**6U CubeSat with solar panels**

**Who needs it, and why**
- A university space-physics group wants to study solar particles and the magnetic field beyond Earth's own field.
- It flies two craft a year as secondary payloads.

**What it must measure**
- Ions of 4 to 60 keV per charge.
- Protons of 3 to 40 MeV. Protons up to 100 MeV from the side must not count.
- The magnetic field, with the sensor carried 1,500 mm further out than it sits at launch.

**Power and pointing**
- At least 25 W from sunlight at Earth's distance.
- 45 W while transmitting.
- 4 hours at 25 W without sun after release.
- A quarter turn about any axis within 60 s.

**What it must fit**
- 6U rail dispenser: 226.3 x 100.0 mm over the rails, 340.5 mm long.
- Rails 8.5 mm wide, outer edges rounded at least 1 mm, at least 75% of their length in contact.
- Nothing more than 10 mm beyond the rail planes.
- A supplied X-band radio, 50 x 92 x 96.5 mm, 1.2 kg. It gives off 31 W of heat in passes of up to 30 minutes. Starting at 20 °C, its mounting face must stay below 50 °C.

**Launch**
- At most 16 kg.
- 20 g in any direction.
- In the dispenser, three independent breaks between battery and loads. On the ground, a visible safeguard that is removed by hand.

**Cost**
- Aim: €60,000 a craft for made parts and their finishing, without dedicated tooling.

**Maker**
- A small instrument firm with mills, lathes, sheet-metal and welding benches, printers and a clean room. Outside suppliers cast, mould, cut, plate, paint and assemble circuit boards.

**Design reasoning**

## What the numbers ask for

The cells on offer measure 69 x 39.5 mm and give 2.35 V x 0.44 A = 1.03 W, so 25 W takes 25 of them.

At 20 g a craft of 14 kg presses on its four feet with 14 x 196 = 2,750 N. A rail is weakest at a screw hole, with about 36 mm² even without the wall beside it, so the stress is at most 690 / 36 = 19 MPa. Strength there is easy. Room, heat and accuracy decide the design.

Beyond Earth's field magnetic coils cannot turn the craft, so it needs reaction wheels, and thrusters to unload them.

## Choices that shape the craft

| Question | Options | Outcome |
|---|---|---|
| Where the cells go | On the wide face | 3 x 8 cells give 24.8 W, too little |
| | One wing of 80 mm leaves | Two leaves give 14 W and reach 8.1 mm beyond the rails. A third adds 5 + 1.6 = 6.6 mm and breaks the 10 mm limit |
| | Two wings of two leaves | Chosen: 4 x 7 = 28 cells, 29 W |
| Frame | Folded sheet | Bends would have to hold the rails' 226.3 mm and their straightness |
| | One hollowed block | Most of it becomes chips, and the units are hard to reach |
| | Two milled sides joined by ribs | Chosen: each side carries its two rails in one piece |
| Particle shield | 8 mm of tungsten alloy | Smaller and lighter, but costly to buy and cut |
| | 16 mm of copper | Chosen for cost: about the same mass per area, and it turns on a plain lathe |
| Radio's heat | 3 mm sheet | Loses about 27 K along its length |
| | 8 mm plate | Chosen: about 10 K |

## Two columns and a spine

The units stand in two columns, 95 mm wide on the right and about the same on the left, with 20 mm between them. That gap takes the 18 mm boom housing and the harness.

- **Left, from below:** eight level boards, then the telescope, then the spectrograph looking out of the narrow side.
- **Right, from below:** battery and thruster tank, attitude unit, radio.

## Wings that leave the rails free

The narrow face has 83 mm between its rails. Panels about 80 mm wide fit there, and the same two panel outlines serve both wings. The cells go on opposite faces, so that all 28 look one way.

The roots open 135° and the seams 180°. Each hinge line has three torsion springs. One spring has a rate of 190,000 x 0.4⁴ / (64 x 3.5 x 14) = 1.55 N mm/rad. Wound 100° on the open stop, three give 8 N mm. The pins' film and the twisted lead take about 2 N mm at most. Motors would add drivers and bulk for a movement made once.

Cords hold the wings shut, and either of two resistors melts each cord. A wing weighs about 0.22 kg, so it pulls 43 N at 20 g. The three cords are tied at 30, 15 and 15 N.

## Turning, and reaching out

Each flywheel with its magnets has about 24 kg mm². At 6,000 rpm it stores 2.4e-5 x 628 = 15 mN m s.

The body's inertia is 14/12 x (0.226² + 0.341²) = 0.20 kg m². I allow 0.4 with wings and boom out. The rate is then 0.015 / 0.4 = 0.0375 rad/s, reached in 4 s with the motor's 4 mN m. A quarter turn takes 1.57 / 0.0375 + 4 = 46 s.

The two small bearings of each wheel are preloaded with 25 N, against 19 N from the rotor at 20 g.

The magnetic sensor rides on a bought spring-driven boom: six stages of 250 mm make 1,500 mm.

## Instruments

**Spectrograph.** Two spheres of 30 and 29 mm radius leave a 1 mm gap. The energy per volt is about 29.5 / (2 x 1) = 14.75, less 0.5 as the outer sphere is grounded, so 60 keV takes 4.2 kV from a 5 kV module. The field of 4.2 kV/mm calls for polished spheres and rounded edges. Unpolished live parts keep 2.5 mm.

**Telescope.** Eight silicon detectors of 1.5 mm make 12 mm; a 40 MeV proton stops in about 8 mm. The copper is at least 15.9 mm thick round them, or 14 g/cm², against roughly 11 for 100 MeV. At 3 kg the telescope pulls 600 N. With the load lengthwise, a little over half goes to two M2.5 screws at the front, and the nearer one takes about 200 N: 200 / 3.4 mm² = 59 MPa.

## Heat and stored energy

The white radiator has 0.045 m² clear of its holes. At 40 °C it sheds 0.9 x 5.67e-8 x 313⁴ x 0.045 = 22 W, less than the radio makes. The rest is stored. From 20 °C, about 13 W x 1,800 s warms 2.2 kg of radiator and radio by 12 K.

Twelve 18650 cells hold 12 x 3.6 x 3.2 = 138 Wh. Nine would hold 104 Wh, which the 100 Wh need would empty.

## Pieces for two craft a year

At this volume no mould or die pays, so most pieces are cut from stock.

| Pieces | Material | Process |
|---|---|---|
| Side frames, ribs, stack frames, cases, radiator | Aluminium 6061-T6 | Milled; anodised or painted |
| Hinge leaves and brackets | Aluminium 7075-T6 | Milled standing, with the pin's bore |
| Flare, collar, housing, deflector, dome | Aluminium 6061-T6 | Turned; nickel or gold plated |
| Shield and collimator | Copper | Turned, nickel plated |
| Flywheels, shafts, sleeves | Stainless steel 303 | Turned |
| Hinge pins; springs | Stainless spring steel 301 | Turned from wire; wound |
| High-voltage insulators | Acetal | Turned |
| Snubbers | Phenolic laminate | Turned |
| Boards, antennas, wing panels | FR4 | Etched and routed |

Milling asks for rounded inner corners, R8 in the frame's windows, and for faces that can be reached from two sides. Edge threads follow in a jig.

The radio is supplied. It fits as drawn, but fills the 92 mm between the webs, so the buyer must give its width tolerance. Thruster module, boom, star tracker, detectors, motors, bearings and fasteners are bought.

## Leads and the off state

Each unit has its own plugs, and leads run up the spine gap. Wing leads twist along the hinge axes instead of bending across them.

The dispenser presses in one plunger, 5 mm proud, and two rail buttons, 1.2 mm proud. Their switches open after 2 and 0.6 mm, and each holds one break open. A red block with a long screw presses a fourth switch on the ground.

## Building and opening it

1. The rear frame lies in a jig and takes dowels, most of the ribs, the dispenser's three switches and the boom.
2. Finished units drop in from the front and are screwed from behind.
3. Radiator, then front frame, close the body.
4. Antennas, safety block and wings come last.

For service the wings unplug just inside the body, and the front frame comes off once the antennas are unscrewed. A service socket is reached through the rear frame.

## Check against the brief

| Target | Verdict |
|---|---|
| Dispenser size | Met: 226.3 x 100 x 340.5 mm |
| Rail contact | Met: over 80%, counting each screw hole as full width |
| Rails 8.5 mm wide | Met: 8.5 mm on both outer faces. The ribs' seats are 0.8 mm deep, and their shoulders stop the ribs from turning on their screws. Cut right through, they would narrow the rails' side faces to 7.7 mm over 81 mm of their length, so they end 0.85 mm short of them. The outer edges are rounded 1 mm, the least allowed, so their tolerance must run upward only |
| 10 mm beyond rails | Met: 9.15 mm at the left wing's brackets |
| 16 kg | Met on a budget of 14 kg, which includes outer covers not yet designed. How they fit into the 0.9 mm behind the stowed wings has to be worked out; the model doesn't have them |
| 20 g | To be tested; calculated are only the rails and the telescope's front screws, for a lengthwise load, the wheels' preload and the wings' cords. Sums are missing for the telescope's other directions, the attitude unit's side screws, and the wings' hinges and case snubber |
| 25 W | Not shown yet: 29 W as rated. 25 W leaves 0.32 V a cell for heat and the blocking diodes; the hot wings' output has to be worked out |
| 45 W transmitting | Met: 5 A at 9 V, on a 10 A battery module |
| 4 h without sun | Open: 138 Wh as rated for 100 Wh. The heater can take 4 W x 4 h = 16 Wh more; converter losses, cold and storage must still be added up |
| Quarter turn in 60 s | Met by calculation: 46 s from rest, and 59 s with 1,500 rpm already on the wheel; the thrusters must unload it by then |
| Ion and proton ranges | To be tested in a beam |
| Side protons | To be tested; the leads' channel is open at the rear and is the weak place. If protons come in there, copper must close it round the leads |
| Sensor 1,500 mm out | Met: 1,500 mm |
| Radio below 50 °C | To be tested; estimate 20 + 12 + 10 = 42 °C without the joint under the radio. To lose less than 8 K, its 26 cm² must pass 1,500 W/m²K, so it needs bare faces and a thermal filler; the model has paint there |
| Three breaks, ground safeguard | Switches and red block: met; the power board's circuit is to be tested |
| €60,000 | Not costed; copper, plate stock and shared panels serve it. The made parts and their finishing have to be priced before release |

Trade-offs I accept, and a last point that is still open:
- The open wings rest on stops without latches, held by 8 N mm.
- No switch reports that they have opened; array current and a covered sun sensor do.
- Long passes are limited by stored heat.
- Acetal sits beside the spectrograph's channel plate and phenolic beside solar cells; both need an outgassing test before flight. Until then this stays open; if either fails, PEEK must replace it.

design.py (build123d, millimetres) builds the pieces and their assembly, and ends with product, the parts list, where each made piece names the folder of its shop programs. Its other words: bodies: what moves as one, the first standing still; joins: how the copies of a body hold; joints: a tree, each at 0 in the pose drawn; holds_by: the pair that keeps a setting, or hand, or load; stops: copies that meet at the end of a range; followers: pushed along until they touch; springs: their two ends; cables: drawn only; order: each copy with the way it comes from, and how far; show: about six seconds of the product at work; yearly: how many are made in a year; spec: the ratings, loads, sizes and flows of such a product; drives: what moves each axis; tools: tool points with their payload. Part 1 of 4:

FILE: design.py
"""CuSP: a 6U space weather CubeSat with two double-panel wings, three reaction wheels and a magnetometer boom."""
import math
from functools import cache

from build123d import *


# ---------------------------------------------------------------- screws
# Steel screws, rods and nuts are A2-70, the dark ones black-oxided; all but the safety screw are set with locking compound.
PITCH = {1.6: 0.35, 2: 0.4, 2.5: 0.45, 3: 0.5, 12: 1.5}
CLEAR = {1.6: 1.8, 2: 2.4, 2.5: 2.9, 3: 3.4}
SUNK_HEAD = 2.24  # ISO 10642, times the thread
RAIL_SINK = 0.25  # on the rails the heads lie this far under the sliding face, so that the largest head of the standard stays below it
DOWEL_D, DOWEL_L, DOWEL_HOLE, DOWEL_DEPTH, DOWEL_FROM = 2, 6, 2.05, 3.5, 20  # ISO 2338, pressed into the rear frame, two to a unit
CAP_HEAD = {1.6: 3, 2: 3.8, 2.5: 4.5, 3: 5.5}  # ISO 4762
KEY = {1.6: 1.5, 2: 1.3, 2.5: 1.5, 3: 2}

# ---------------------------------------------------------------- structure
WIDTH, DEPTH, HEIGHT = 226.3, 100, 340.5  # CubeSat Design Specification, 6U
RAIL, RAIL_R, FOOT = 8.5, 1, 7  # CubeSat Design Specification rails
EDGE_BREAK = 0.3  # on the feet's corners and the turned edges that a hand meets
RECESS, WEB, RIM_W, RIM_H = 1, 3, 5, 5.5
MID, TOP = HEIGHT / 2, HEIGHT - FOOT
OUTER, INNER = DEPTH / 2 - RECESS, DEPTH / 2 - RECESS - WEB
RAIL_X, RAIL_Y = WIDTH / 2 - RAIL, DEPTH / 2 - RAIL
COLUMN, BAY_PITCH = 57.5, 107.75
BAYS = (MID - BAY_PITCH, MID, MID + BAY_PITCH)
WINDOW_W, WINDOW_H, WINDOW_R = 78.5, 78, 8
SLOT_W, SLOT_H, SLOT_R = 85, 11.5, 2.5
SLOTS = (MID - 54, MID + 54)
SPINE_W, SPINE_R = 12, 2.5
SPINE_SLOTS = ((32.5, 100.5), (113, 119.5), (131.5, 209), (221, 227.5), (239.5, 307.5))
LEVELS = (17.5, 106.5, 125.5, 215, 234, 323)  # the rows of countersunk holes
FIX, SPINE_FIX = 30, 7.3
PANEL_FIX_X, PANEL_FIX_Z = (20, 94.5), (15, 106, 126, 214.5, 234.5, 325.5)
EDGE_FIX_X, EDGE_FIX_Y = (38, 89), 46.5
RIB_X, RIB_W, RIB_SEAT, RIB_CROSS = 108.75, 5.5, 0.8, 32.5
RIB_HALF = RAIL_Y + RIB_SEAT
END_RIB_H, END_RIB_SCREW, END_FLANGE_W, END_FLANGE_T = 11.5, 8, 10, 3
LADDER_H, LADDER_SCREW, LADDER_SLOT_W, LADDER_SLOT_H, LADDER_OPEN_W, LADDER_OPEN_H = 29, 9.5, 74, 12, 56, 18
LADDERS = (LEVELS[1] + LADDER_SCREW, LEVELS[4] - LADDER_SCREW)
RAIL_SCREWS = (FOOT + END_RIB_SCREW, LEVELS[1], LEVELS[4], TOP - END_RIB_SCREW)
CENTRE_W, CENTRE_SLOT_W, CENTRE_SLOT_L, CENTRE_BOSS_W, CENTRE_BOSS_H = 30, 18.6, 72, 18, 8.5
CENTRE_SCREW_X, CENTRE_SCREW_Z = 5.8, 4.3
RIB_SEAT_END, RIB_SEAT_R = 0.8, 1  # the seats end this far outside the ribs, and leave the rails' side faces whole; the ribs' edges clear the round corners
RADIATOR_X, RADIATOR_Z, RADIATOR_T, RADIATOR_SINK = (-38, 104), (FOOT + 1, TOP - 1), 8, 0.5  # on the rear face, as far as the instruments' view allows
BOSS_X, BOSS_Z, BOSS_FIX_X, BOSS_FIX_Z, TRACKER_HOLE, VENT_HOLE = (58, 95), (242, 314), (65, 88), (251, 305), 30, 24

# ---------------------------------------------------------------- separation switches and safety block
SWITCH_Y, BUTTON_Y, SWITCH_Z, SWITCH_FIX = 41.5, 43, 312, 6.5
SWITCH_W, SWITCH_D, SWITCH_H, BUTTON_D, BUTTON_L, SWITCH_TRAVEL = 18, 9, 11, 3, 10, 6  # opens after 2 mm
PLUNGER_D, PLUNGER_L, PLUNGER_TIP_D, PLUNGER_TIP_L, PLUNGER_PROUD = 5.5, 18, 3.5, 2.5, 5  # the dispenser's wall presses it flush with the feet
PLUNGER_FLANGE_D, PLUNGER_FLANGE_T, PLUNGER_BORE = 7, 1.5, 5.75
PLUNGER_Z = TOP - CENTRE_BOSS_H - PLUNGER_FLANGE_T
BLOCK_W, BLOCK_D, BLOCK_H, BLOCK_SEAT, BLOCK_SCREW, BLOCK_OFFSET = 18, 9, 7, 2, 16, 0.9
BLOCK_BORE = 5.5  # DIN 974-1 counterbore for M2.5
RAIL_SWITCH_Z, RAIL_SWITCH_L, RAIL_SWITCH_D, RAIL_SWITCH_FIX = (145, 170), 18, 10, 6  # behind the right rear rail
RAIL_BUTTON_PROUD, RAIL_BUTTON_TRAVEL, RAIL_BUTTON_HOLE, BUTTON_COLLAR_D, BUTTON_COLLAR_L = 1.2, 2, 3.2, 4, 3  # the dispenser's guide presses it flush

# ---------------------------------------------------------------- board stacks
BOARD_L, BOARD_W, BOARD_T, BOARD_HOLE = 95.89, 90.17, 1.6, 3.2  # PC/104
RODS = ((-42.86, 36.2), (-42.86, -37.47), (42.86, 40), (42.86, -40))  # PC/104
HEADER_X, HEADER_PITCH, HEADER_ROWS, HEADER_PINS = -32, 2.54, 4, 26  # PC/104 stack-through header
# The headers' bodies end 1 mm or more under the next board, whose pins slide 4 mm into them, so the spacers alone set the stack; pins left out
LOW_HEADER, SHORT_HEADER, PLAIN_HEADER, LONG_HEADER, HEADER_BASE = 7.5, 11, 14, 17, 2.5
RING_T, RING_OPEN_L, RING_OPEN_W = 6, 77, 80
SPACER_D, SPACER_BORE = 4.8, 3.2
GAP, LOW_GAP = 15.24, 8.5  # PC/104 board spacing, and a lower one at the power boards
POWER_Z = LEVELS[0] + RING_T / 2 + LOW_GAP
SWITCHING_Z = POWER_Z + BOARD_T + LOW_GAP
COMPUTER_Z = SWITCHING_Z + BOARD_T + GAP
SHORT_GAP = LEVELS[1] - RING_T / 2 - (COMPUTER_Z + 2 * GAP + 3 * BOARD_T)
UPPER_Z = LEVELS[1] + RING_T / 2
PAYLOAD_Z = (COMPUTER_Z + BOARD_T + GAP, COMPUTER_Z + 2 * (BOARD_T + GAP), UPPER_Z, UPPER_Z + BOARD_T + SHORT_GAP, UPPER_Z + 2 * BOARD_T + SHORT_GAP + GAP)
STACK_ROD, DRIVER_ROD, UPRIGHT_ROD, INSTRUMENT_ROD, ROD_INSET, LOCK_WASHER_T = 131, 52, 42, 36, 0.5, 0.5
SPREADER_T, SPREADER_INSET, SPREADER_OPEN_L, SPREADER_OPEN_W, SPREADER_MOUTH = 4, 0.5, 66, 58, 24
SLICE = BOARD_T + SPREADER_T
COVER_T = 2
UPRIGHT_Z, UPRIGHT_X = 279.5, 14
SOCKET_L, SOCKET_W, SOCKET_H, SOCKET_X, SOCKET_Y = 7, 16, 3.5, 44, 8
POWER_L, POWER_W, POWER_H, POWER_PITCH, SMALL_W, SMALL_STEP = 16, 10, 6.5, 2.5, 4.5, 5.5  # sockets of up to six ways
BATTERY_SOCKET_Y, RADIO_SOCKET_Y, THRUSTER_SOCKET_Y, SERVICE_AT = 8, -14, -2.4, (10, 41)
SMALL_Y = [-6 - k * SMALL_STEP for k in range(6)]  # left wing, two rail switches, right wing, separation switch, safety switch
WING_WAYS, BIAS_PLUG_AT = (0, 3), (10, 33)
BIAS_AT, BIAS_W, BIAS_H, LASER_AT, LASER_L, LASER_W, LASER_H = (-16, 29), 12, 6, (6, 12.5), 13, 7.6, 5  # under their boards
GROMMET_T, DUCT_Z = 0.6, 226  # the leads cross between the middle and the upper units
ANTENNA_L = 81
ANTENNA_X = sum(EDGE_FIX_X) / 2

# ---------------------------------------------------------------- wings
RIGHT_ROOT, LEFT_ROOT = (102, -54), (-116.5, 38.8)
ROOT_TRAVEL, SEAM_TRAVEL, SEAM = 135, 180, 77.5  # stowed, both wings leave the rails' full 8.5 mm free
HINGES = ((281, 1), (150, -1), (64, 1))  # height, and whether the moving leaf lies above or below
LEAF_R, LEAF_BASE, LEAF_L, LEAF_BOSS, LEAF_TIP, LEAF_TIP_FROM = 2.4, 2.5, 28.5, 1.5, 3, 0.4
LEAF_SCREWS, LEAF_SCREW_L, LEAF_HOLE = (17.5, 21.5, 25.5), 5, 1.7  # ISO 273 close fit
KNUCKLE_GAP = 7
PIN_D, PIN_PLAY, PIN_END, PIN_HOLE, PIN_COLLAR_D, PIN_FLOAT = 2, 0.1, 4.5, 6, 2.7, 0.2
WIRE, COIL_R, COILS, COIL_PITCH, SPRING_LEG, SPRING_PRELOAD, LEG_HOLE_D, LEG_HOLE = 0.4, 1.75, 14, 0.42, 6, 100, 0.5, 3
FINGER_L, FINGER_EDGE = 12, 0.1
BRACKET_BASE = -OUTER - RIGHT_ROOT[1]
BRACKET_BACK, BRACKET_FOOT, BRACKET_FOOT_FROM, BRACKET_SCREW_Y = 5.8, 10, 15.5, -RIB_X - LEFT_ROOT[0]
FOOT_RELIEF, FOOT_RAMP = 1.3, 5.5  # the foot passes the flare's lip by 1.1 mm, and the front plate by 0.5
BRACKET_SCREWS, BRACKET_SEAT = LEAF_SCREWS[::2], 0.6
PANEL_END, PANEL_R, PANEL_WINDOW, ROOT_NOTCH = 9.5, 0.6, 17, 4.5
INNER_TABS, INNER_STEP, INNER_RELIEF, SENSOR_NOTCH = ((7, 19), (58, 71.5)), (325, 13), (1, 183, 248), 7.5
SEAM_GAP, SEAM_TAB, OUTER_TIP, OUTER_END_TAB = 3.2, 1.8, 73.8, (6.5, 70.5)
TIP_TABS = ((79.5, 16.5, 28), (79.5, 191, 245), (79.5, 313, 324))
CELL_W, CELL_H, CELL_T, CELL_CROP, CELL_PITCH = 69, 39.5, 0.3, 8, 40.6
TAB_L, TAB_T, TAB_W, TAB_X, DIODE_TAB_W = 2.5, 0.1, 1.6, (21, 25), 3  # a cell's interconnects lap 1.4 mm under the cell above
END_CELLS = (3, 6)  # the last of each group
INNER_MIDDLE = 39.4
OUTER_MIDDLE = SEAM - INNER_MIDDLE
INNER_CELLS = [318 - k * CELL_PITCH for k in range(4)] + [142.5 - k * CELL_PITCH for k in range(3)]
OUTER_CELLS = [321.5 - k * CELL_PITCH for k in range(4)] + [144.5 - k * CELL_PITCH for k in range(3)]
CORD_Z, CORD_PITCH, CORD_HOLE = 151, 20, 5.5
# Hold-down: three cords to a wing. The middle one, tied at 30 N, runs from eyes straight behind the panels' holes through both panels;
# on the left wing it takes one more turn round the outer panel. One at each end, tied at 15 N, is woven through the outer panel's four
# small holes. They draw the panels onto snubbers and pads; at 20 g no corner moves more than 0.8 mm.
# Each cord lies on two resistors, of circuits A and B, and either melts it. All are 39 ohm, pulsed to 2 W at any battery voltage from 9 V:
# on the laminate that is a rise of about 250 K, against 165 K from a cold panel to the cord's melting point.
CORD_D, EYE_D, EYE_V, EYE_Z = 0.3, 1.2, 2.5, (FOOT + 4.5, TOP - 4.5)
EYE_SPOT_D, EYE_SPOT_L = 1.3, 2  # a 90 degree notch at each mouth of the slanted eyes, whose flank is the drill's spot face
POST_W, POST_HEAD_W, POST_HEAD_H, POST_SEAT_W, POST_RELIEF = 5, 34, 6, 3, 1
SNUBBER_D, SNUBBER_BORE, SNUBBER_X, PAD_D, PAD_T = 5, 2, (13, 65), 5, 1
RIGHT_PAD_FROM, RIGHT_PAD_Z, LEFT_PAD_X, LEFT_PAD_Z = 15, 234.5, 77.2, (107, 217)
STOWED_GAP = BRACKET_BASE - LEAF_BASE - BOARD_T  # from either wing to the web or the ribs
LEAD_X, LEAD_Z, LEAD_SLOT_W = 101.5, 185.5, 4.2  # the right wing's plug goes in by the window, and its lead is laid into this slot
ROOT_PLUG_L, RIGHT_PLUG_X, LEFT_PLUG_AT = 14, 76, (-101.5, 172)  # each wing unplugs just inside the body
TIE_HOLE, TIE_Z = 1.2, (9, 12, 328.5, 331.5)
SENSOR_Z, CHIP_W, CHIP_T = 13, 5, 1.2
DARK_SENSOR_X = OUTER_MIDDLE + 18  # the third sun sensor looks the other way, to find the sun after ejection
BURN_L, BURN_W, BURN_T, BURN_X, TIE_X = 5, 2.5, 0.55, 5, 3.2  # on the panels' dark faces
ROOT_PAD, INNER_PAD, OUTER_PAD = (7, 240), (77, 228), (6.5, 201.8)

# ---------------------------------------------------------------- ion spectrograph, along its axis from the front plate
SIS_X = -(RIB_X - RIB_W / 2)
FRONT_T, FRONT_W, FRONT_BORE = 4, 82.6, 78
FRONT_SCREWS = (LEVELS[4] - UPRIGHT_Z, RAIL_SCREWS[3] - UPRIGHT_Z)
LIP_D, LIP_L, MOUTH_D, MOUTH_L, THROAT_D, FLARE_SAG, FLARE_PRESS = 80.6, 4, 75, 3, 8, 1.5, 0.08
LIP_HOLES, LIP_HOLE_D = 12, 1.2
BARREL_D, COLLAR_Z, COLLAR_END, SPIGOT_D, SPIGOT_L, COLLAR_SCREWS = 82, 26, 44, 76, 5, 10
STRUT_W, STRUT_SCREW_Z, CORNER_W, CORNER_TO, CORNER_D, FLUTE_R, FLUTE_D, FLUTE_END = 5, (29.5, 35.5), 7, 49, 0.5, 4, 1.5, 56
STRUT_R = (BARREL_D + STRUT_W) / 2
BACK_Z, BACK_T, FLANGE_D, FLANGE_T, FLANGE_SEAT, HOUSING_SCREW_R = 60, 5, 85, 1.5, 1, 38
SEAT_Z, PILOT_PLAY, SPIGOT_PLAY, BARREL_SEAM = BACK_Z + FLANGE_SEAT, 0.04, 0.06, 0.2  # the spigots are turned to suit their measured bores
# A top hat: ions enter all round through the slit between the flare's cap and the collar's nose, level with the dome's crown.
SPHERE_Z, OUTER_SPHERE, INNER_SPHERE, DOME_LAND = 48.5, 30, 29, 3  # 14.4 keV a kV: 3 to 70 keV a charge
# At this radius 70 keV takes 4.9 kV/mm, whatever the gap. So the spheres are polished under their plating, have no open joint and no edge
# sharper than EDGE_R, and are conditioned in vacuum to 6 kV; faces so finished hold 15 kV/mm and more.
CAP_D, CAP_T, CAP_GAP, SLIT, NOSE_D, NOSE_FOOT_D, EDGE_R = 22, 1.5, 2, 1.5, 30, 45, 0.5
CAP_Z = SPHERE_Z - INNER_SPHERE - CAP_GAP
VACUUM_GAP = 2.5  # round screws, tags and unpolished faces: 2 kV/mm at most; every insulator has 6 mm of creepage or more
DEFLECTOR_D, DEFLECTOR_BORE, DEFLECTOR_Z, DEFLECTOR_BEVEL, DEFLECTOR_SCREW_R = 76, 42, 19.5, 3, 32
WASHER_D, WASHER_T = 6, 6
STAND_D, STAND_FRONT_D, STAND_FRONT_L, STAND_BACK_D, STAND_BACK_L, BUSH_D, BUSH_L = 30, 20, 3, 14, 2, 20, 4
TAG_T, TAG_L, TAG_ANGLE = 0.3, 7, 20  # solder tags
MCP_D, MCP_BORE, MCP_T = 65, 44, 6
MCP_LEAD, ANODE_LEAD, DOME_LEAD, DEFLECTOR_LEAD, LEAD_HOLE = (-22, -15.5), (-9, 25.5), (19, 0), (38, 24), 3.2
SUPPLY_L, SUPPLY_W, SUPPLY_H, SUPPLY_FROM, SUPPLY_INPUT, LEAD_PITCH = 29, 11.5, 6.5, 8, 28, 2.2  # high-voltage modules, from their leads' bends
SUPPLIES = ((MCP_LEAD, 90), (DOME_LEAD, 270), (DEFLECTOR_LEAD, 180))  # the bend, and the way in which the module lies from it
INSTRUMENT_X = (SIS_X + BACK_Z + BACK_T + SHORT_GAP, SIS_X + BACK_Z + BACK_T + BOARD_T + 2 * SHORT_GAP, UPRIGHT_X + RING_T / 2 + LOW_GAP)

# ---------------------------------------------------------------- particle telescope, along its axis from the front face
CAN_D, CAN_Z, LID_T = 79, 190, 4
CAN_L = DEPTH / 2 + INNER - LID_T
CAN_BORE, CAN_FLOOR, CAN_SCREW_R = 69, 2.5, 37
DETECTOR_D, DETECTOR_T, DETECTORS, DETECTOR_Z, STOP_D, SHIELD_SCREW_R = 30, 6, 8, 19, 16, 25  # it looks out through the rear frame's window
FOIL_D, FOIL_T, FOIL_RING_T, O_RING_CORD, O_RING_ROOM = 24, 0.03, 1, 2, 1.5  # the foil passes protons from 2 MeV
PLUG_Z, PLUG_END, SHIELD_PLAY = DETECTOR_Z + DETECTORS * DETECTOR_T, CAN_L - O_RING_ROOM - FOIL_RING_T, 0.3
CHANNEL_R, CHANNEL_D, WAY_W, WAY_D = 8, 3.5, 8, 1.5  # the leads' channel along the shield's bore, and their way out under the bracket
LID_EARS, EAR_R = ((-FIX, LEVELS[3] - CAN_Z), (FIX, LEVELS[3] - CAN_Z), (44, -15)), 4
CAN_EARS, CAN_EAR_Z, CAN_EAR_T = ((-FIX, LEVELS[4] - CAN_Z), (COLUMN - SPINE_FIX, LEVELS[3] - CAN_Z)), RECESS + WEB, 6

# ---------------------------------------------------------------- attitude unit, from the top of its base
UNIT_L, BASE_T, CASE_H, CASE_WALL = 95, 6.5, 48.5, 3
BASE_Z = LEVELS[2] - RING_T / 2 + BASE_T
GROOVE_X, GROOVE_W, GROOVE_D = -23, 18, 5
CASE_THICK_WALL, CASE_R = 8, 15
DRIVER_Z = LEVELS[3] - RING_T / 2 - 3 * SLICE
LONG_GAP = DRIVER_Z - BASE_Z - CASE_H
WHEEL_H, WHEEL_X_AT, WHEEL_Y_AT, WHEEL_Z_AT = 23, -2, 8, (1, -15)
TRACKER_X, TRACKER_W, TRACKER_L, TRACKER_H, TRACKER_EYE, BAFFLE_D, BAFFLE_L, PORT_D = -24.5, 21, 24, 30, 19, 18, 12, 22
TRACKER_SCREWS = ((TRACKER_X - 6, 5), (TRACKER_X + 6, 19))
EXIT_Y, EXIT_Z, EXIT_HOLE = 12, 39.5, (21, 9)  # its grommet passes a 16 x 3.5 plug beside the other leads
MOUNT_D, MOUNT_T, PILOT_D, PILOT_L, TUBE_D, TUBE_L, MOUNT_SCREW_R = 40, 3, 14, 1.5, 12, 15, 15.5
BEARING_BORE, BEARING_D, BEARING_W, BEARING_Z, SHOULDER_D, SLEEVE_D, SHIM_T = 4, 9, 4, 1, 7.5, 5.4, 0.5  # bearing 684
FLY_D, FLY_FROM, FLY_TO, MAGNET_D, MAGNET_BORE, MAGNET_FROM, MAGNET_TO = 41, 5.5, 18, 27, 23, 8, 14
STATOR_D, SHAFT_HEAD_T, THREAD_FROM, SHAFT_END, HUB_D, HUB_TO, DRIVE_SLOT_W, DRIVE_SLOT_D = 22, 1.5, 20.5, 24.8, 10, 21.5, 1, 0.8
BALANCE_R, BALANCE_HOLES, BEARING_PLAY, WAVE_D, WAVE_BORE = 17, 8, 0.012, 8.8, 7.6  # the bearings' bore is G7, still free 40 K colder

# ---------------------------------------------------------------- battery case, from the middle of its lid's outer face
BOX_X, BOX_L, BOX_H, BOX_Z = COLUMN - UNIT_L / 2, 92, 109, 67.5
BOX_WALL, BOX_LID, BOX_R, BOX_SCREW_Y, BOX_SCREW_Z = 6, 4, 14, 39.5, 48
BLAST_WALL, CELL_ROOM_R, BULKHEAD_X, BULKHEAD_T = 9, 11, 65.5, 3  # the thick walls face the cells' ends; the bulkhead parts cells and tank
VENT_M, VENT_X, VENT_L, VENT_ACROSS, VENT_H, UNDER_Y, UNDER_W, UNDER_D = 12, 35, 8, 15, 6, -1.2, 6, 2.5  # the vent, and the cables' groove
BATTERY_D, BATTERY_BORE, BATTERY_L, BATTERY_PITCH, SERIES, PARALLEL = 18.4, 18.75, 65, 20, 3, 4  # 18650 cells
PACK_L, PACK_W, PACK_H, PACK_EAR_T, PACK_EAR_H, PACK_SCREW_Y, PACK_SCREW_Z = 61, 60, 82, 4, 95, 22, 44.3
PACK_LEAD_Y, PACK_LEAD_Z, STRIP_W, STRIP_L, STRIP_T = BATTERY_SOCKET_Y, 42.5, 10, 72, 0.3
PACK_HOLE, PACK_BORE, PACK_NOTCH_W, PACK_NOTCH_R = (16, 8), (6.4, 3.2), 10, 3  # the 10 x 6.5 plug passes the lid; a split grommet then shuts the hole
GUARD_X, GUARD_L, GUARD_W, GUARD_T = 30, 50, 18, 3.8
HEATER_Y, HEATER_L, HEATER_W, HEATER_T = -15, 40, 20, 0.3
# The thruster module is 0.3U: its tank lies in the case, and its valve block stands out between the ribs, 3.9 mm beyond the rails' plane.
TANK_W, TANK_H, TANK_PLAY, THRUSTER_FLANGE, VALVES_W, VALVES_Z, VALVES_T = 82, 101, 0.2, 3.5, 82, -7.5, 11.5
NOZZLE_Y, NOZZLE_L, NOZZLE_BAY_W, NOZZLE_BAY_D, NOZZLE_BAY_Z, FILL_D, FILL_DEPTH = 36.5, 5, 11, 5.5, (-15, 5), 13, 4
NOZZLES = ((-35.5, 18, 0), (20.5, 0, 55))  # height, cant outward and downward: the pairs thrust on either side of the centre of mass

# ---------------------------------------------------------------- transponder and boom
RADIO_X, RADIO_L, RADIO_H, RADIO_Z = 80, 50, 96.5, 231
# Its ports lie on the right face, in the open side of the frame; the angled plugs end inside the thruster's outline.
PORT_Z, COAX_Y, PORT_EXIT = 262, (6, 21), 8.5
MICRO_L, MICRO_W, MICRO_FLANGE, MICRO_H, MICRO_HOOD, MICRO_SCREWS, MICRO_SHELL = 20, 8, 4, 12, 10, 14.35, (8.5, 4.7, 4)  # Micro-D, 9 ways, MIL-DTL-83513
JACK_D, JACK_PITCH, JACK_L, COAX_NUT, COAX_NUT_Z, COAX_BODY, COAX_H = 4.8, 0.7, 5, 6.35, (1.5, 6), 5, 11  # SSMA, 10-36 UNS
BOOM_Y, BOOM_Z, BOOM_L, BOOM_D, BOOM_STEP, BOOM_WALL = 26, 16, 290, 18, 2, 0.5
STAGES, STAGE_TRAVEL, BOOM_FLOOR, STAGE_FLOOR, STAGE_LIP, STAGE_PLAY = 6, 250, 6, 1.5, 8, 0.1
HEAD_W, HEAD_D, HEAD_H, HEAD_GAP = 16, 18, 22, 2

X, Y, Z = Vector(1, 0, 0), Vector(0, 1, 0), Vector(0, 0, 1)
UP, DOWN = (Align.CENTER, Align.CENTER, Align.MIN), (Align.CENTER, Align.CENTER, Align.MAX)
BOTH = (-1, 1)


# ================================================================ features
def facing(way, points):
    """Places on a face that looks along way."""
    return [Location(Plane(tuple(p), z_dir=way)) for p in points]


def on_side(side, *point):
    """A place on a face that looks along x; its own x runs along y."""
    return Location(Plane(point, x_dir=Y, z_dir=side * X))


def ring_of(radius, count, first=0):
    return [(radius * math.cos(a), radius * math.sin(a)) for a in (math.radians(first + k * 360 / count) for k in range(count))]


def from_point(point, radius, angle):
    (x, y), = ring_of(radius, 1, angle)
    return point[0] + x, point[1] + y


def level(points, z):
    return [(x, y, z) for x, y in points]


def drilled(places, d, depth, blind=False):
    with Locations(*places):
        Cylinder(d / 2, depth, align=DOWN, mode=Mode.SUBTRACT)
        if blind:
            with Locations((0, 0, -depth)):
                Cone(0, d / 2, 0.3 * d, align=DOWN, mode=Mode.SUBTRACT)


def tapped(places, m, depth, blind=True):
    drilled(places, m, depth)
    if blind:
        drilled(places, m - PITCH[m], depth + 2 * PITCH[m], blind=True)


def countersunk(places, m, depth, sunk=0):
    drilled(places, CLEAR[m], depth)
    with Locations(*places):
        Cone(m / 2, SUNK_HEAD * m / 2 + sunk, (SUNK_HEAD - 1) * m / 2 + sunk, align=DOWN, mode=Mode.SUBTRACT)


def dowel_holes(places, depth=DOWEL_DEPTH, blind=True):
    drilled(places, DOWEL_HOLE, depth, blind)
    with Locations(*places):
        Cone(DOWEL_HOLE / 2, DOWEL_HOLE / 2 + 0.3, 0.3, align=DOWN, mode=Mode.SUBTRACT)


def between(a0, a1, b0, b1, radius=0, mode=Mode.ADD):
    """A rectangle by its edges."""
    with Locations(((a0 + a1) / 2, (b0 + b1) / 2)):
        if radius:
            RectangleRounded(abs(a1 - a0), abs(b1 - b0), radius, mode=mode)
        else:
            Rectangle(abs(a1 - a0), abs(b1 - b0), mode=mode)


def half_section(*corners):
    """The section of a round piece from (radius, z) corners; a corner (radius, z, R) is reached along an arc."""
    with BuildSketch(Plane.XZ) as section:
        with BuildLine():
            for a, b in zip(corners, corners[1:] + corners[:1]):
                if len(b) == 3:
                    RadiusArc(a[:2], b[:2], b[2])
                else:
                    Line(a[:2], b)
        make_face()
    return section.sketch


def turned(*corners):
    with BuildPart() as piece:
        revolve(half_section(*corners), Axis.Z)
    return piece.part


def tube(outside, bore, length):
    with BuildPart() as piece:
        with BuildSketch():
            Circle(outside / 2)
            Circle(bore / 2, mode=Mode.SUBTRACT)
        extrude(amount=length)
    return piece.part


def across_y(y):
    """A sketch plane with x and z as its axes; a negative amount extrudes toward +y."""
    return Plane.XZ.offset(-y)


# ================================================================ structure
def frame_screws(front):
    """Where M2.5 screws hold the units to a side frame, as x and z of the satellite."""
    units = [(-COLUMN + s * FIX, z) for z in LEVELS[:2] for s in BOTH] + [(COLUMN + s * FIX, z) for z in LEVELS[:4] for s in BOTH]
    units += [(UPRIGHT_X, UPRIGHT_Z + s * FIX) for s in BOTH]
    telescope, boom = [(x - COLUMN, CAN_Z + z) for x, z in CAN_EARS], [(s * SPINE_FIX, z) for z in LEVELS[2:4] for s in BOTH]
    return units + (telescope if front else boom)


RADIO_FIX = [(COLUMN + FIX, z) for z in LEVELS[4:]]
SWITCH_FIXES = [(s * SWITCH_FIX, SWITCH_Z) for s in BOTH]
CENTRE_FIX = [(s * CENTRE_SCREW_X, z) for z in (FOOT + CENTRE_SCREW_Z, TOP - CENTRE_SCREW_Z) for s in BOTH]
LID_FIX = [(x - COLUMN, CAN_Z + z) for x, z in LID_EARS]
DOWELS = [(x + s * DOWEL_FROM, z) for x, z in ((-COLUMN, LEVELS[0]), (COLUMN, LEVELS[0]), (COLUMN, LEVELS[2]), (-COLUMN, LEVELS[3])) for s in BOTH]
DOWELS += [(UPRIGHT_X, UPRIGHT_Z + s * DOWEL_FROM) for s in BOTH]
RAIL_SWITCH_FIXES = [(RIB_X, z + s * RAIL_SWITCH_FIX) for z in RAIL_SWITCH_Z for s in BOTH]
RIGHT_EYES = [RIGHT_ROOT[0] - INNER_MIDDLE + s * CORD_PITCH / 2 for s in BOTH]
PANEL_FIX, BOSS_FIX = [(s * x, z) for s in BOTH for x in PANEL_FIX_X for z in PANEL_FIX_Z], [(x, z) for x in BOSS_FIX_X for z in BOSS_FIX_Z]
RADIATOR_FIX = [(x, z) for x, z in PANEL_FIX if x > RADIATOR_X[0]]
BRACKET_Z = [z - way * (KNUCKLE_GAP / 2 + s) for z, way in HINGES for s in BRACKET_SCREWS]


def side_frame(front):
    """The rails' outer faces lie at y = 0 and the inside toward +y; the rear frame is turned half round."""
    hand, back = 1 if front else -1, RECESS + WEB
    with BuildPart() as frame:
        with BuildSketch(across_y(RECESS)):
            between(-RIB_X, RIB_X, FOOT, TOP)
            with Locations(*[(s * COLUMN, z) for s in BOTH for z in BAYS]):
                RectangleRounded(WINDOW_W, WINDOW_H, WINDOW_R, mode=Mode.SUBTRACT)
            with Locations(*[(s * COLUMN, z) for s in BOTH for z in SLOTS]):
                RectangleRounded(SLOT_W, SLOT_H, SLOT_R, mode=Mode.SUBTRACT)
            for z0, z1 in SPINE_SLOTS:
                between(-SPINE_W / 2, SPINE_W / 2, z0, z1, SPINE_R, Mode.SUBTRACT)
            if front:
                with Locations((-COLUMN, CAN_Z)):
                    Circle(CAN_D / 2 + 0.2, mode=Mode.SUBTRACT)
                SlotCenterPoint((COLUMN + WINDOW_W / 2, LEAD_Z), (LEAD_X, LEAD_Z), LEAD_SLOT_W, mode=Mode.SUBTRACT)
        extrude(amount=-WEB)
        with BuildSketch(across_y(back)):  # rims, parted for the centre ribs
            between(-RIB_X, RIB_X, FOOT, TOP)
            between(SIS_X, -SIS_X, FOOT + RIM_H, TOP - RIM_H, 2, Mode.SUBTRACT)
            between(-CENTRE_W / 2 - 0.1, CENTRE_W / 2 + 0.1, 0, HEIGHT, mode=Mode.SUBTRACT)
        extrude(amount=WEB - RIM_W)
        with BuildSketch(across_y(0)):
            for s in BOTH:
                between(s * RAIL_X, s * WIDTH / 2, 0, HEIGHT)
        extrude(amount=-back)
        with BuildSketch(across_y(back)):  # behind the web the rails make room for the boards
            for s in BOTH:
                between(s * RAIL_X, s * WIDTH / 2, 0, HEIGHT)
            between(SIS_X, -SIS_X, FOOT, TOP, 2, Mode.SUBTRACT)
        extrude(amount=back - RAIL)
        fillet([e for e in frame.edges().filter_by(Axis.Z) if abs(e.center().X) > WIDTH / 2 - 0.1 and e.center().Y < 0.1], RAIL_R)
        with BuildSketch(across_y(0)):  # the feet's corners are broken
            with Locations(*[(s * x, z) for s in BOTH for x in (RAIL_X, WIDTH / 2) for z in (0, HEIGHT)]):
                RegularPolygon(EDGE_BREAK, 4)
        extrude(amount=-RAIL, mode=Mode.SUBTRACT)
        seat_x = RIB_X + RIB_W / 2 + RIB_SEAT_END
        with BuildSketch(across_y(RAIL)):  # seats of the ribs
            for z0, z1 in [(FOOT, FOOT + END_RIB_H), (TOP - END_RIB_H, TOP)] + [(z - LADDER_H / 2, z + LADDER_H / 2) for z in LADDERS]:
                between(-seat_x, seat_x, z0 - 0.05, z1 + 0.05, RIB_SEAT_R)
        extrude(amount=RIB_SEAT, mode=Mode.SUBTRACT)

        def on_web(points, y=RECESS):
            return facing(-Y, [(hand * x, y, z) for x, z in sorted(set(points))])

        grid = [(s * x, z) for s in BOTH for x in (COLUMN - FIX, COLUMN + FIX) for z in LEVELS] + [(s * SPINE_FIX, z) for s in BOTH for z in LEVELS[1:5]]
        if front:
            grid = [p for p in grid if p not in LID_FIX]
        countersunk(on_web(grid + frame_screws(front) + SWITCH_FIXES + ([] if front else LID_FIX)), 2.5, WEB)
        countersunk(on_web(CENTRE_FIX), 2, WEB)
        tapped(on_web(PANEL_FIX), 3, WEB, blind=False)
        countersunk(on_web([(s * RIB_X, z) for s in BOTH for z in RAIL_SCREWS], 0), 2.5, RAIL, RAIL_SINK)
        if front:
            tapped(on_web([(RIGHT_ROOT[0], z) for z in BRACKET_Z]), 1.6, WEB, blind=False)
            drilled(on_web([(x, z) for x in RIGHT_EYES for z in EYE_Z]), EYE_D, RIM_W)
        else:
            countersunk(on_web([(-RIB_X, z) for z in BRACKET_Z] + RAIL_SWITCH_FIXES, 0), 2, RAIL, RAIL_SINK)
            drilled(on_web([(RIB_X, z) for z in RAIL_SWITCH_Z], 0), RAIL_BUTTON_HOLE, RAIL)
            drilled(on_web(DOWELS), DOWEL_D, WEB)
        for way, z in ((Z, TOP), (-Z, FOOT)):
            tapped(facing(way, [(s * x, DEPTH / 2 - EDGE_FIX_Y, z) for s in BOTH for x in EDGE_FIX_X]), 2, 3.6)
        drilled(facing(Z, [(s * (RAIL_X + RAIL / 2), RAIL / 2, HEIGHT) for s in BOTH]), 3.5, 2, blind=True)
    return frame.part


def make_front_frame():
    return side_frame(True)


def make_rear_frame():
    return side_frame(False)


def rib_holes(screw_z, cross_z):
    for s in BOTH:
        tapped(facing(s * Y, [(0, s * RIB_HALF, screw_z)]), 2.5, 5.4)
    countersunk(facing(-X, [(-RIB_W / 2, s * RIB_CROSS, z) for s in BOTH for z in cross_z]), 2.5, RIB_W)


def rib_eyes(z, x=-RIB_W / 2):
    drilled(facing(-X, [(x, s * CORD_PITCH / 2, z) for s in BOTH]), EYE_D, RIB_W / 2 - x)


def make_end_rib():
    """The top left rib: its outer face looks to -x, its top lies at z = 0."""
    with BuildPart() as rib:
        with BuildSketch(across_y(-RIB_HALF)):
            between(-RIB_W / 2, RIB_W / 2, -END_RIB_H, 0)
            between(-RIB_W / 2, END_FLANGE_W - RIB_W / 2, -END_FLANGE_T, 0)
        extrude(amount=-2 * RIB_HALF)
        rib_holes(-END_RIB_SCREW, [-END_RIB_SCREW])
        rib_eyes(EYE_Z[1] - TOP)
    return rib.part


def ladder():
    Rectangle(2 * RIB_HALF, LADDER_H)
    RectangleRounded(LADDER_SLOT_W, LADDER_SLOT_H, SLOT_R, mode=Mode.SUBTRACT)
    RectangleRounded(LADDER_OPEN_W, LADDER_OPEN_H, SLOT_R, mode=Mode.SUBTRACT)


def make_ladder_rib():
    with BuildPart() as rib:
        with BuildSketch(Plane.YZ):
            ladder()
        extrude(amount=RIB_W / 2, both=True)
        rib_holes(LADDER_SCREW, [-LADDER_SCREW, LADDER_SCREW])
    return rib.part


def make_hold_down_rib():
    """The lower left ladder rib. Its post has the cord's eyes straight behind the wing's holes, and two seats for the panel."""
    head, seat = CORD_Z - LADDERS[0], POST_HEAD_W / 2 - POST_SEAT_W
    with BuildPart() as rib:
        with BuildSketch(Plane.YZ) as outline:
            ladder()
            between(-POST_W / 2, POST_W / 2, LADDER_H / 2, head)
            between(-POST_HEAD_W / 2, POST_HEAD_W / 2, head - POST_HEAD_H / 2, head + POST_HEAD_H / 2)
            fillet([v for v in outline.vertices() if abs(v.X) < POST_W], SLOT_R)
        extrude(amount=RIB_W / 2, both=True)
        with BuildSketch(Plane.YZ.offset(-RIB_W / 2)):
            for s in BOTH:
                between(s * seat, s * POST_HEAD_W / 2, head - POST_HEAD_H / 2, head + POST_HEAD_H / 2)
        extrude(amount=-STOWED_GAP)
        with BuildSketch(Plane.YZ.offset(-RIB_W / 2)):  # room for the sun sensor
            between(-seat, seat, head - POST_HEAD_H, head + POST_HEAD_H)
        extrude(amount=POST_RELIEF, mode=Mode.SUBTRACT)
        rib_holes(-LADDER_SCREW, [-LADDER_SCREW, LADDER_SCREW])
        rib_eyes(head, POST_RELIEF - RIB_W / 2)
    return rib.part


def make_radiator():
    """Lies on the rear frame at y = 0; its boss reaches through the window and takes the transponder's 31 W.
    Its face gives off 22 W at 40 C; the section leads the heat to the far end, and stores the rest during a pass."""
    with BuildPart() as radiator:
        with BuildSketch(across_y(0)):
            between(*RADIATOR_X, *RADIATOR_Z, SLOT_R)
            with Locations((COLUMN + TRACKER_X, BASE_Z + TRACKER_EYE)):
                Circle(TRACKER_HOLE / 2, mode=Mode.SUBTRACT)
            with Locations((BOX_X + VENT_X, BOX_Z)):
                Circle(VENT_HOLE / 2, mode=Mode.SUBTRACT)
        extrude(amount=-RADIATOR_T)
        with BuildSketch(across_y(0)):
            between(*BOSS_X, *BOSS_Z, WINDOW_R)
        extrude(amount=WEB)
        countersunk(facing(Y, [(x, RADIATOR_T, z) for x, z in RADIATOR_FIX + BOSS_FIX]), 3, RADIATOR_T + WEB, RADIATOR_SINK)
    return radiator.part


def make_centre_rib():
    with BuildPart() as rib:
        with BuildSketch():
            Rectangle(CENTRE_W, 2 * INNER)
            RectangleRounded(CENTRE_SLOT_W, CENTRE_SLOT_L, SLOT_R, mode=Mode.SUBTRACT)
        extrude(amount=-RIM_H)
        with BuildSketch():
            for s in BOTH:
                between(-CENTRE_BOSS_W / 2, CENTRE_BOSS_W / 2, s * CENTRE_SLOT_L / 2, s * INNER)
        extrude(amount=-CENTRE_BOSS_H)
        for s in BOTH:
            tapped(facing(s * Y, [(t * CENTRE_SCREW_X, s * INNER, -CENTRE_SCREW_Z) for t in BOTH]), 2, 5.8)
        drilled(facing(Z, [(0, SWITCH_Y, 0)]), PLUNGER_BORE, CENTRE_BOSS_H)
        tapped(facing(Z, [(0, -BUTTON_Y, 0)]), 2.5, CENTRE_BOSS_H, blind=False)
    return rib.part


PLUNGER = ((0, 0), (PLUNGER_FLANGE_D / 2, 0), (PLUNGER_FLANGE_D / 2, PLUNGER_FLANGE_T), (PLUNGER_D / 2, PLUNGER_FLANGE_T),
           (PLUNGER_D / 2, PLUNGER_FLANGE_T + PLUNGER_L - 0.3), (PLUNGER_D / 2 - 0.3, PLUNGER_FLANGE_T + PLUNGER_L), (PLUNGER_TIP_D / 2, PLUNGER_FLANGE_T + PLUNGER_L),
           (PLUNGER_TIP_D / 2, PLUNGER_FLANGE_T + PLUNGER_L + PLUNGER_TIP_L - 0.3), (PLUNGER_TIP_D / 2 - 0.3, PLUNGER_FLANGE_T + PLUNGER_L + PLUNGER_TIP_L),
           (0, PLUNGER_FLANGE_T + PLUNGER_L + PLUNGER_TIP_L))


def make_plunger():
    return turned(*PLUNGER)


def make_safety_block():
    """Remove before flight: its screw presses the safety switch in by 4 mm, and so holds the main switch open."""
    with BuildPart() as block:
        with BuildSketch():
            with Locations((0, -BLOCK_OFFSET)):
                RectangleRounded(BLOCK_W, BLOCK_D, 1)
        extrude(amount=BLOCK_H)
        drilled(facing(Z, [(0, 0, BLOCK_H)]), CLEAR[2.5], BLOCK_H)
        drilled(facing(Z, [(0, 0, BLOCK_H)]), BLOCK_BORE, BLOCK_H - BLOCK_SEAT)
    return block.part


# ================================================================ board stacks
def stack_frame(threaded):
    with BuildPart() as frame:
        with BuildSketch():
            RectangleRounded(BOARD_L, 2 * INNER, 2)
            RectangleRounded(RING_OPEN_L, RING_OPEN_W, 5, mode=Mode.SUBTRACT)
        extrude(amount=RING_T / 2, both=True)
        drilled(facing(Z, level(RODS, RING_T / 2)), 3 if threaded else BOARD_HOLE, RING_T)
        for s in BOTH:
            tapped(facing(s * Y, [(t * FIX, s * INNER, 0) for t in BOTH]), 2.5, INNER - RING_OPEN_W / 2, blind=False)
            if threaded:
                dowel_holes(facing(s * Y, [(t * DOWEL_FROM, s * INNER, 0) for t in BOTH]))
    return frame.part


def make_stack_foot():
    return stack_frame(True)


def make_stack_frame():
    return stack_frame(False)


def pc104(thickness):
    with BuildPart() as board:
        with BuildSketch():
            RectangleRounded(BOARD_L, BOARD_W, 1)
            with Locations(*RODS):
                Circle(BOARD_HOLE / 2, mode=Mode.SUBTRACT)
        extrude(amount=thickness)
    return board.part


def make_power_board():
    return pc104(BOARD_T)


def make_switching_board():
    return pc104(BOARD_T)


def make_computer_board():
    return pc104(BOARD_T)


def make_payload_board():
    return pc104(BOARD_T)


def make_magnetometer_board():
    return pc104(BOARD_T)


def make_telescope_board():
    return pc104(BOARD_T)


def make_instrument_board():
    return pc104(BOARD_T)


def make_driver_board():
    return pc104(BOARD_T)


def make_stack_cover():
    return pc104(COVER_T)


def make_heat_spreader():
    """Spaces and screens the driver boards, and bears on their bare ground lands, which it joins to the stack's frame; open at the socket."""
    with BuildPart() as spreader:
        with BuildSketch() as outline:
            RectangleRounded(BOARD_L - 2 * SPREADER_INSET, BOARD_W - 2 * SPREADER_INSET, 2)
            RectangleRounded(SPREADER_OPEN_L, SPREADER_OPEN_W, 5, mode=Mode.SUBTRACT)
            between(-BOARD_L, 0, SOCKET_Y - SPREADER_MOUTH / 2, SOCKET_Y + SPREADER_MOUTH / 2, mode=Mode.SUBTRACT)
            fillet([v for v in outline.vertices() if v.X < 0 and abs(v.Y - SOCKET_Y) < SPREADER_MOUTH / 2 + 0.1], 1)
            with Locations(*RODS):
                Circle(CLEAR[3] / 2, mode=Mode.SUBTRACT)
        extrude(amount=SPREADER_T)
    return spreader.part


def make_spacer():
    return tube(SPACER_D, SPACER_BORE, GAP)


def make_low_spacer():
    return tube(SPACER_D, SPACER_BORE, LOW_GAP)


def make_short_spacer():
    """This and the long spacer are faced to suit the measured boards, so that the frames' screws line up; here at nominal length"""
    return tube(SPACER_D, SPACER_BORE, SHORT_GAP)


def make_long_spacer():
    return tube(SPACER_D, SPACER_BORE, LONG_GAP)


ANTENNA_HOLES = [(x - ANTENNA_X, s * EDGE_FIX_Y) for x in EDGE_FIX_X for s in BOTH]


def antenna_plate():
    with BuildPart() as antenna:
        with BuildSketch():
            RectangleRounded(ANTENNA_L, 2 * OUTER, 1)
            with Locations(*ANTENNA_HOLES):
                Circle(1.1, mode=Mode.SUBTRACT)
        extrude(amount=BOARD_T)
    return antenna.part


def make_transmit_antenna():
    return antenna_plate()


def make_receive_antenna():
    return antenna_plate()


# ================================================================ wings
def leaf_screws(x, side):
    """The screws of the moving (1) or fixed (-1) leaves of one hinge line, on a panel."""
    return [(x, z + side * way * (KNUCKLE_GAP / 2 + s)) for z, way in HINGES for s in LEAF_SCREWS]


def cord_holes(middle):
    return [(middle + s * CORD_PITCH / 2, CORD_Z) for s in BOTH]


LEAF_END = KNUCKLE_GAP / 2 + LEAF_L


def make_inner_panel():
    """x runs from the root axis, y is the height; the hinges lie on the top face."""
    with BuildPart() as panel:
        with BuildSketch() as outline:
            between(-LEAF_R, SEAM + LEAF_BASE, FOOT + PANEL_END, TOP - PANEL_END)
            for x0, x1 in INNER_TABS:
                between(x0, x1, FOOT, TOP)
            between(INNER_TABS[0][1], INNER_TABS[1][0], INNER_STEP[1], INNER_STEP[0] + 0.5)
            between(INNER_MIDDLE - SENSOR_NOTCH / 2, INNER_MIDDLE + SENSOR_NOTCH / 2, 0, FOOT + PANEL_END, mode=Mode.SUBTRACT)
            between(-SEAM, *INNER_RELIEF, mode=Mode.SUBTRACT)
            for z, way in HINGES:
                between(-SEAM, ROOT_NOTCH, z - way * (LEAF_END + 1), z + way * PANEL_WINDOW, mode=Mode.SUBTRACT)
                clear = LEAF_END + (0.3 if way > 0 else LEAF_TIP + 0.5)  # the upper leaves' tips land on the panel and stop the seam
                between(SEAM - SEAM_GAP, 2 * SEAM, z - way * PANEL_WINDOW, z + way * clear, mode=Mode.SUBTRACT)
            fillet(outline.vertices(), PANEL_R)
            with Locations(*cord_holes(INNER_MIDDLE)):
                Circle(CORD_HOLE / 2, mode=Mode.SUBTRACT)
            with Locations(*leaf_screws(0, 1), *leaf_screws(SEAM, -1)):
                Circle(LEAF_HOLE / 2, mode=Mode.SUBTRACT)
        extrude(amount=BOARD_T)
    return panel.part


def make_outer_panel():
    """x runs from the seam axis."""
    with BuildPart() as panel:
        with BuildSketch() as outline:
            between(SEAM_GAP, OUTER_TIP, FOOT + PANEL_END, TOP - PANEL_END)
            between(*OUTER_END_TAB, FOOT, TOP)
            for tip, z0, z1 in TIP_TABS:
                between(OUTER_MIDDLE, tip, z0, z1)
            for z, way in HINGES:
                between(-SEAM_TAB, OUTER_MIDDLE, z + way * PANEL_WINDOW, z + way * (LEAF_END - 0.2))
            fillet(outline.vertices(), PANEL_R)
            with Locations(*cord_holes(OUTER_MIDDLE)):
                Circle(CORD_HOLE / 2, mode=Mode.SUBTRACT)
            with Locations(*[(x, z) for x, _ in cord_holes(OUTER_MIDDLE) for z in TIE_Z]):
                Circle(TIE_HOLE / 2, mode=Mode.SUBTRACT)
            with Locations(*leaf_screws(0, 1)):
                Circle(LEAF_HOLE / 2, mode=Mode.SUBTRACT)
        extrude(amount=BOARD_T)
    return panel.part


def make_snubber():
    """Keeps the folded panels, and their cells, apart."""
    return tube(SNUBBER_D, SNUBBER_BORE, 2 * LEAF_BASE)


def make_case_snubber():
    """The right wing's seat on the attitude case, between the cord's legs."""
    return tube(SNUBBER_D, SNUBBER_BORE, STOWED_GAP + WEB)

def knuckle_holes(way, leg_angle):
    """The pin's bore and the hole for the spring's leg, in the end face at z = 0."""
    drilled(facing(way, [(0, 0, 0)]), PIN_D, PIN_HOLE, blind=True)
    drilled(facing(way, level(ring_of(COIL_R, 1, leg_angle), 0)), LEG_HOLE_D, LEG_HOLE, blind=True)


def make_hinge_leaf():
    """Lies on its panel with the flat at +y. The half tip is the seam's stop; 10 degrees past it the panels' edges butt, and take the shock of opening."""
    with BuildPart() as leaf:
        Cylinder(LEAF_R, LEAF_BOSS, align=UP)
        with BuildSketch(Plane.XY.offset(LEAF_BOSS)):
            Circle(LEAF_R)
            between(-LEAF_R, LEAF_R, 0, LEAF_BASE)
        extrude(amount=LEAF_L + LEAF_TIP - LEAF_BOSS)
        with BuildSketch(Plane.XY.offset(LEAF_L)):
            between(-2 * LEAF_R, LEAF_TIP_FROM, -2 * LEAF_R, 2 * LEAF_R)
        extrude(amount=LEAF_TIP, mode=Mode.SUBTRACT)
        knuckle_holes(-Z, 90)
        tapped(facing(Y, [(0, LEAF_BASE, z) for z in LEAF_SCREWS]), 1.6, LEAF_BASE + LEAF_R, blind=False)
    return leaf.part


STOP_LINE = LEAF_R * math.sqrt(2)  # the leaf's flank at 135 degrees


def right_bracket(way):
    """Stands on the front frame with its base at -y; the finger stops the leaf. way: the side on which the leaf lies."""
    with BuildPart() as bracket:
        with BuildSketch():
            Circle(LEAF_R)
            between(-LEAF_R, LEAF_R, -BRACKET_BASE, 0)
        extrude(amount=-way * LEAF_L)
        with BuildSketch():
            Polygon((LEAF_R, LEAF_R - STOP_LINE), (-FINGER_EDGE, -FINGER_EDGE - STOP_LINE), (-FINGER_EDGE, -BRACKET_BASE), (LEAF_R, -BRACKET_BASE), align=None)
        extrude(amount=FINGER_L, dir=way * Z)
        knuckle_holes(way * Z, 90 + ROOT_TRAVEL)
        seats = facing(Y, [(0, LEAF_R, -way * z) for z in BRACKET_SCREWS])
        drilled(seats, CLEAR[1.6], LEAF_R + BRACKET_BASE)
        drilled(seats, CAP_HEAD[1.6] + 0.2, LEAF_R - BRACKET_SEAT)
    return bracket.part


def left_bracket(way):
    """Its foot lies against the inside of the rear rail, at -x. The open panel lands on its slanted flank, over the whole length, and flexes."""
    side, tangent = RAIL_Y - LEFT_ROOT[1], LEAF_BASE / math.sqrt(2)
    with BuildPart() as bracket:
        with BuildSketch():
            Circle(LEAF_BASE)
            Polygon((-side, LEAF_BASE), (-side, -BRACKET_BACK), (2 * tangent - BRACKET_BACK, -BRACKET_BACK), (tangent, -tangent), (0, LEAF_BASE), align=None)
        extrude(amount=-way * LEAF_L)
        with BuildSketch(Plane.XY.offset(-way * BRACKET_FOOT_FROM)):
            Polygon((-side, 0), (LEAF_BASE, 0), (LEAF_BASE - FOOT_RELIEF, FOOT_RAMP), (LEAF_BASE - FOOT_RELIEF, BRACKET_FOOT), (-side, BRACKET_FOOT), align=None)
        extrude(amount=-way * (LEAF_L - BRACKET_FOOT_FROM))
        knuckle_holes(way * Z, 90 - ROOT_TRAVEL)
        tapped(facing(-X, [(-side, BRACKET_SCREW_Y, -way * z) for z in BRACKET_SCREWS]), 2, side + LEAF_BASE - FOOT_RELIEF, blind=False)
    return bracket.part


def make_right_bracket():
    return right_bracket(1)


def make_right_middle_bracket():
    return right_bracket(-1)


def make_left_bracket():
    return left_bracket(1)


def make_left_middle_bracket():
    return left_bracket(-1)


PIN_R, PIN_HALF = (PIN_D - PIN_PLAY) / 2, (KNUCKLE_GAP - PIN_FLOAT) / 2
PIN_HALF_SECTION = ((PIN_COLLAR_D / 2, PIN_HALF), (PIN_R, PIN_HALF), (PIN_R, PIN_HALF + PIN_END - 0.3), (PIN_R - 0.3, PIN_HALF + PIN_END), (0, PIN_HALF + PIN_END))
HINGE_PIN = tuple((r, -z) for r, z in reversed(PIN_HALF_SECTION)) + PIN_HALF_SECTION


def make_hinge_pin():
    """Captive between two blind bores; its collar is the thrust face and the spring's mandrel. It has a PTFE film, and floats: the bores may be 0.3 mm out of line."""
    return turned(*HINGE_PIN)


def torsion_spring():
    with BuildPart() as spring:
        with BuildSketch():
            Circle(COIL_R + WIRE / 2 + 0.01)
            Circle(COIL_R - WIRE / 2 - 0.01, mode=Mode.SUBTRACT)
        extrude(amount=(COILS * COIL_PITCH + WIRE) / 2, both=True)
        with Locations((0, COIL_R, 0)):
            Cylinder(WIRE / 2, 2 * SPRING_LEG)
    return spring.part


def make_left_hand_spring():
    return torsion_spring()


def make_right_hand_spring():
    return torsion_spring()


# ================================================================ ion spectrograph
LEAD_HOLES = (MCP_LEAD, ANODE_LEAD, DEFLECTOR_LEAD)
STRUT_ANGLES, STRUTS = [45 + 90 * k for k in range(4)], ring_of(STRUT_R, 4, 45)
UPRIGHT_RODS = [(-y, x) for x, y in RODS]


def sphere_r(radius, z):
    return math.sqrt(radius**2 - (SPHERE_Z - z) ** 2)


def sag_radius(a, b, sag):
    return (math.dist(a, b) ** 2 / 4 + sag**2) / (2 * sag)


def radial(radius, angle, z):
    """A place on a cylinder; its x runs round the axis."""
    return Rot(0, 0, angle) * Location(Plane((radius, 0, z), x_dir=Y, z_dir=X))


def make_front_plate():
    """Carries the whole instrument, by its four struts, on the two ribs."""
    with BuildPart() as plate:
        with BuildSketch():
            between(-FRONT_W / 2, FRONT_W / 2, FRONT_SCREWS[0] - 3, FRONT_SCREWS[1] + 3, 2)
            Circle(FRONT_BORE / 2, mode=Mode.SUBTRACT)
        extrude(amount=FRONT_T)
        with BuildSketch():
            with PolarLocations((STRUT_R + CORNER_TO) / 2, len(STRUTS), STRUT_ANGLES[0]):
                SlotCenterToCenter(CORNER_TO - STRUT_R, CORNER_W)
        extrude(amount=CORNER_D, mode=Mode.SUBTRACT)
        countersunk(facing(-Z, level(STRUTS, CORNER_D)), 2.5, FRONT_T)
        tapped(facing(-Z, [(s * RIB_CROSS, y, 0) for s in BOTH for y in FRONT_SCREWS]), 2.5, FRONT_T, blind=False)
    return plate.part


def make_strut():
    """Sets the slit, and grounds the flare. Its hollow side lies on the collar."""
    with BuildPart() as strut:
        with BuildSketch():
            between(-STRUT_W, STRUT_W / 2, -STRUT_W / 2, STRUT_W / 2)
            with Locations((-STRUT_R, 0)):
                Circle(BARREL_D / 2, mode=Mode.SUBTRACT)
        extrude(amount=COLLAR_END - FRONT_T)
        tapped(facing(-Z, [(0, 0, 0)]), 2.5, 7.3)
        countersunk(facing(X, [(STRUT_W / 2, 0, z - FRONT_T) for z in STRUT_SCREW_Z]), 2, STRUT_W + 1)
    return strut.part


THROAT_Z = CAP_Z - CAP_T
FLARE_R = sag_radius((MOUTH_D / 2, MOUTH_L), (THROAT_D / 2, THROAT_Z), FLARE_SAG)
FLARE_SEAT = (FRONT_BORE + FLARE_PRESS) / 2
FLARE = ((MOUTH_D / 2, EDGE_BREAK - LIP_L), (MOUTH_D / 2 + EDGE_BREAK, -LIP_L), (LIP_D / 2 - EDGE_BREAK, -LIP_L), (LIP_D / 2, EDGE_BREAK - LIP_L),
         (LIP_D / 2, -EDGE_BREAK), (LIP_D / 2 - EDGE_BREAK, 0), (FLARE_SEAT, 0), (FLARE_SEAT, FRONT_T), (FLARE_SEAT - 0.4, FRONT_T + 1),
         (CAP_D / 2, CAP_Z, FLARE_R), (0, CAP_Z), (0, THROAT_Z), (THROAT_D / 2, THROAT_Z), (MOUTH_D / 2, MOUTH_L, -FLARE_R))


def make_flare():
    """The grounded electrode opposite the deflector; its closed throat is the analyser's cap."""
    with BuildPart() as flare:
        revolve(half_section(*FLARE), Axis.Z)
        drilled([facing((x, y, 0), [(x, y, -LIP_L / 2)])[0] for x, y in ring_of(LIP_D / 2, LIP_HOLES, 15)], LIP_HOLE_D, (LIP_D - MOUTH_D) / 2 + 0.5)
    return flare.part


DEFLECTOR_END = COLLAR_Z - VACUUM_GAP
DEFLECTOR = ((DEFLECTOR_BORE / 2 + 0.3, DEFLECTOR_Z), (DEFLECTOR_D / 2 - 0.3, DEFLECTOR_Z), (DEFLECTOR_D / 2, DEFLECTOR_Z + 0.3), (DEFLECTOR_D / 2, DEFLECTOR_END - 0.3),
             (DEFLECTOR_D / 2 - 0.3, DEFLECTOR_END), (DEFLECTOR_BORE / 2 + DEFLECTOR_BEVEL, DEFLECTOR_END), (DEFLECTOR_BORE / 2, DEFLECTOR_END - DEFLECTOR_BEVEL),
             (DEFLECTOR_BORE / 2, DEFLECTOR_Z + 0.3))
DEFLECTOR_SCREWS = ring_of(DEFLECTOR_SCREW_R, 3, 90)
DEFLECTOR_TERMINAL = radial(DEFLECTOR_D / 2, TAG_ANGLE, (DEFLECTOR_Z + DEFLECTOR_END) / 2)


def make_deflector():
    """Positive: it turns ions that come from the flare's side into the slit, by 4.7 degrees for each volt per volt of the dome."""
    with BuildPart() as deflector:
        revolve(half_section(*DEFLECTOR), Axis.Z)
        countersunk(facing(-Z, level(DEFLECTOR_SCREWS, DEFLECTOR_Z)), 2.5, DEFLECTOR_END - DEFLECTOR_Z)
        tapped([DEFLECTOR_TERMINAL], 2, 4.5)
    return deflector.part
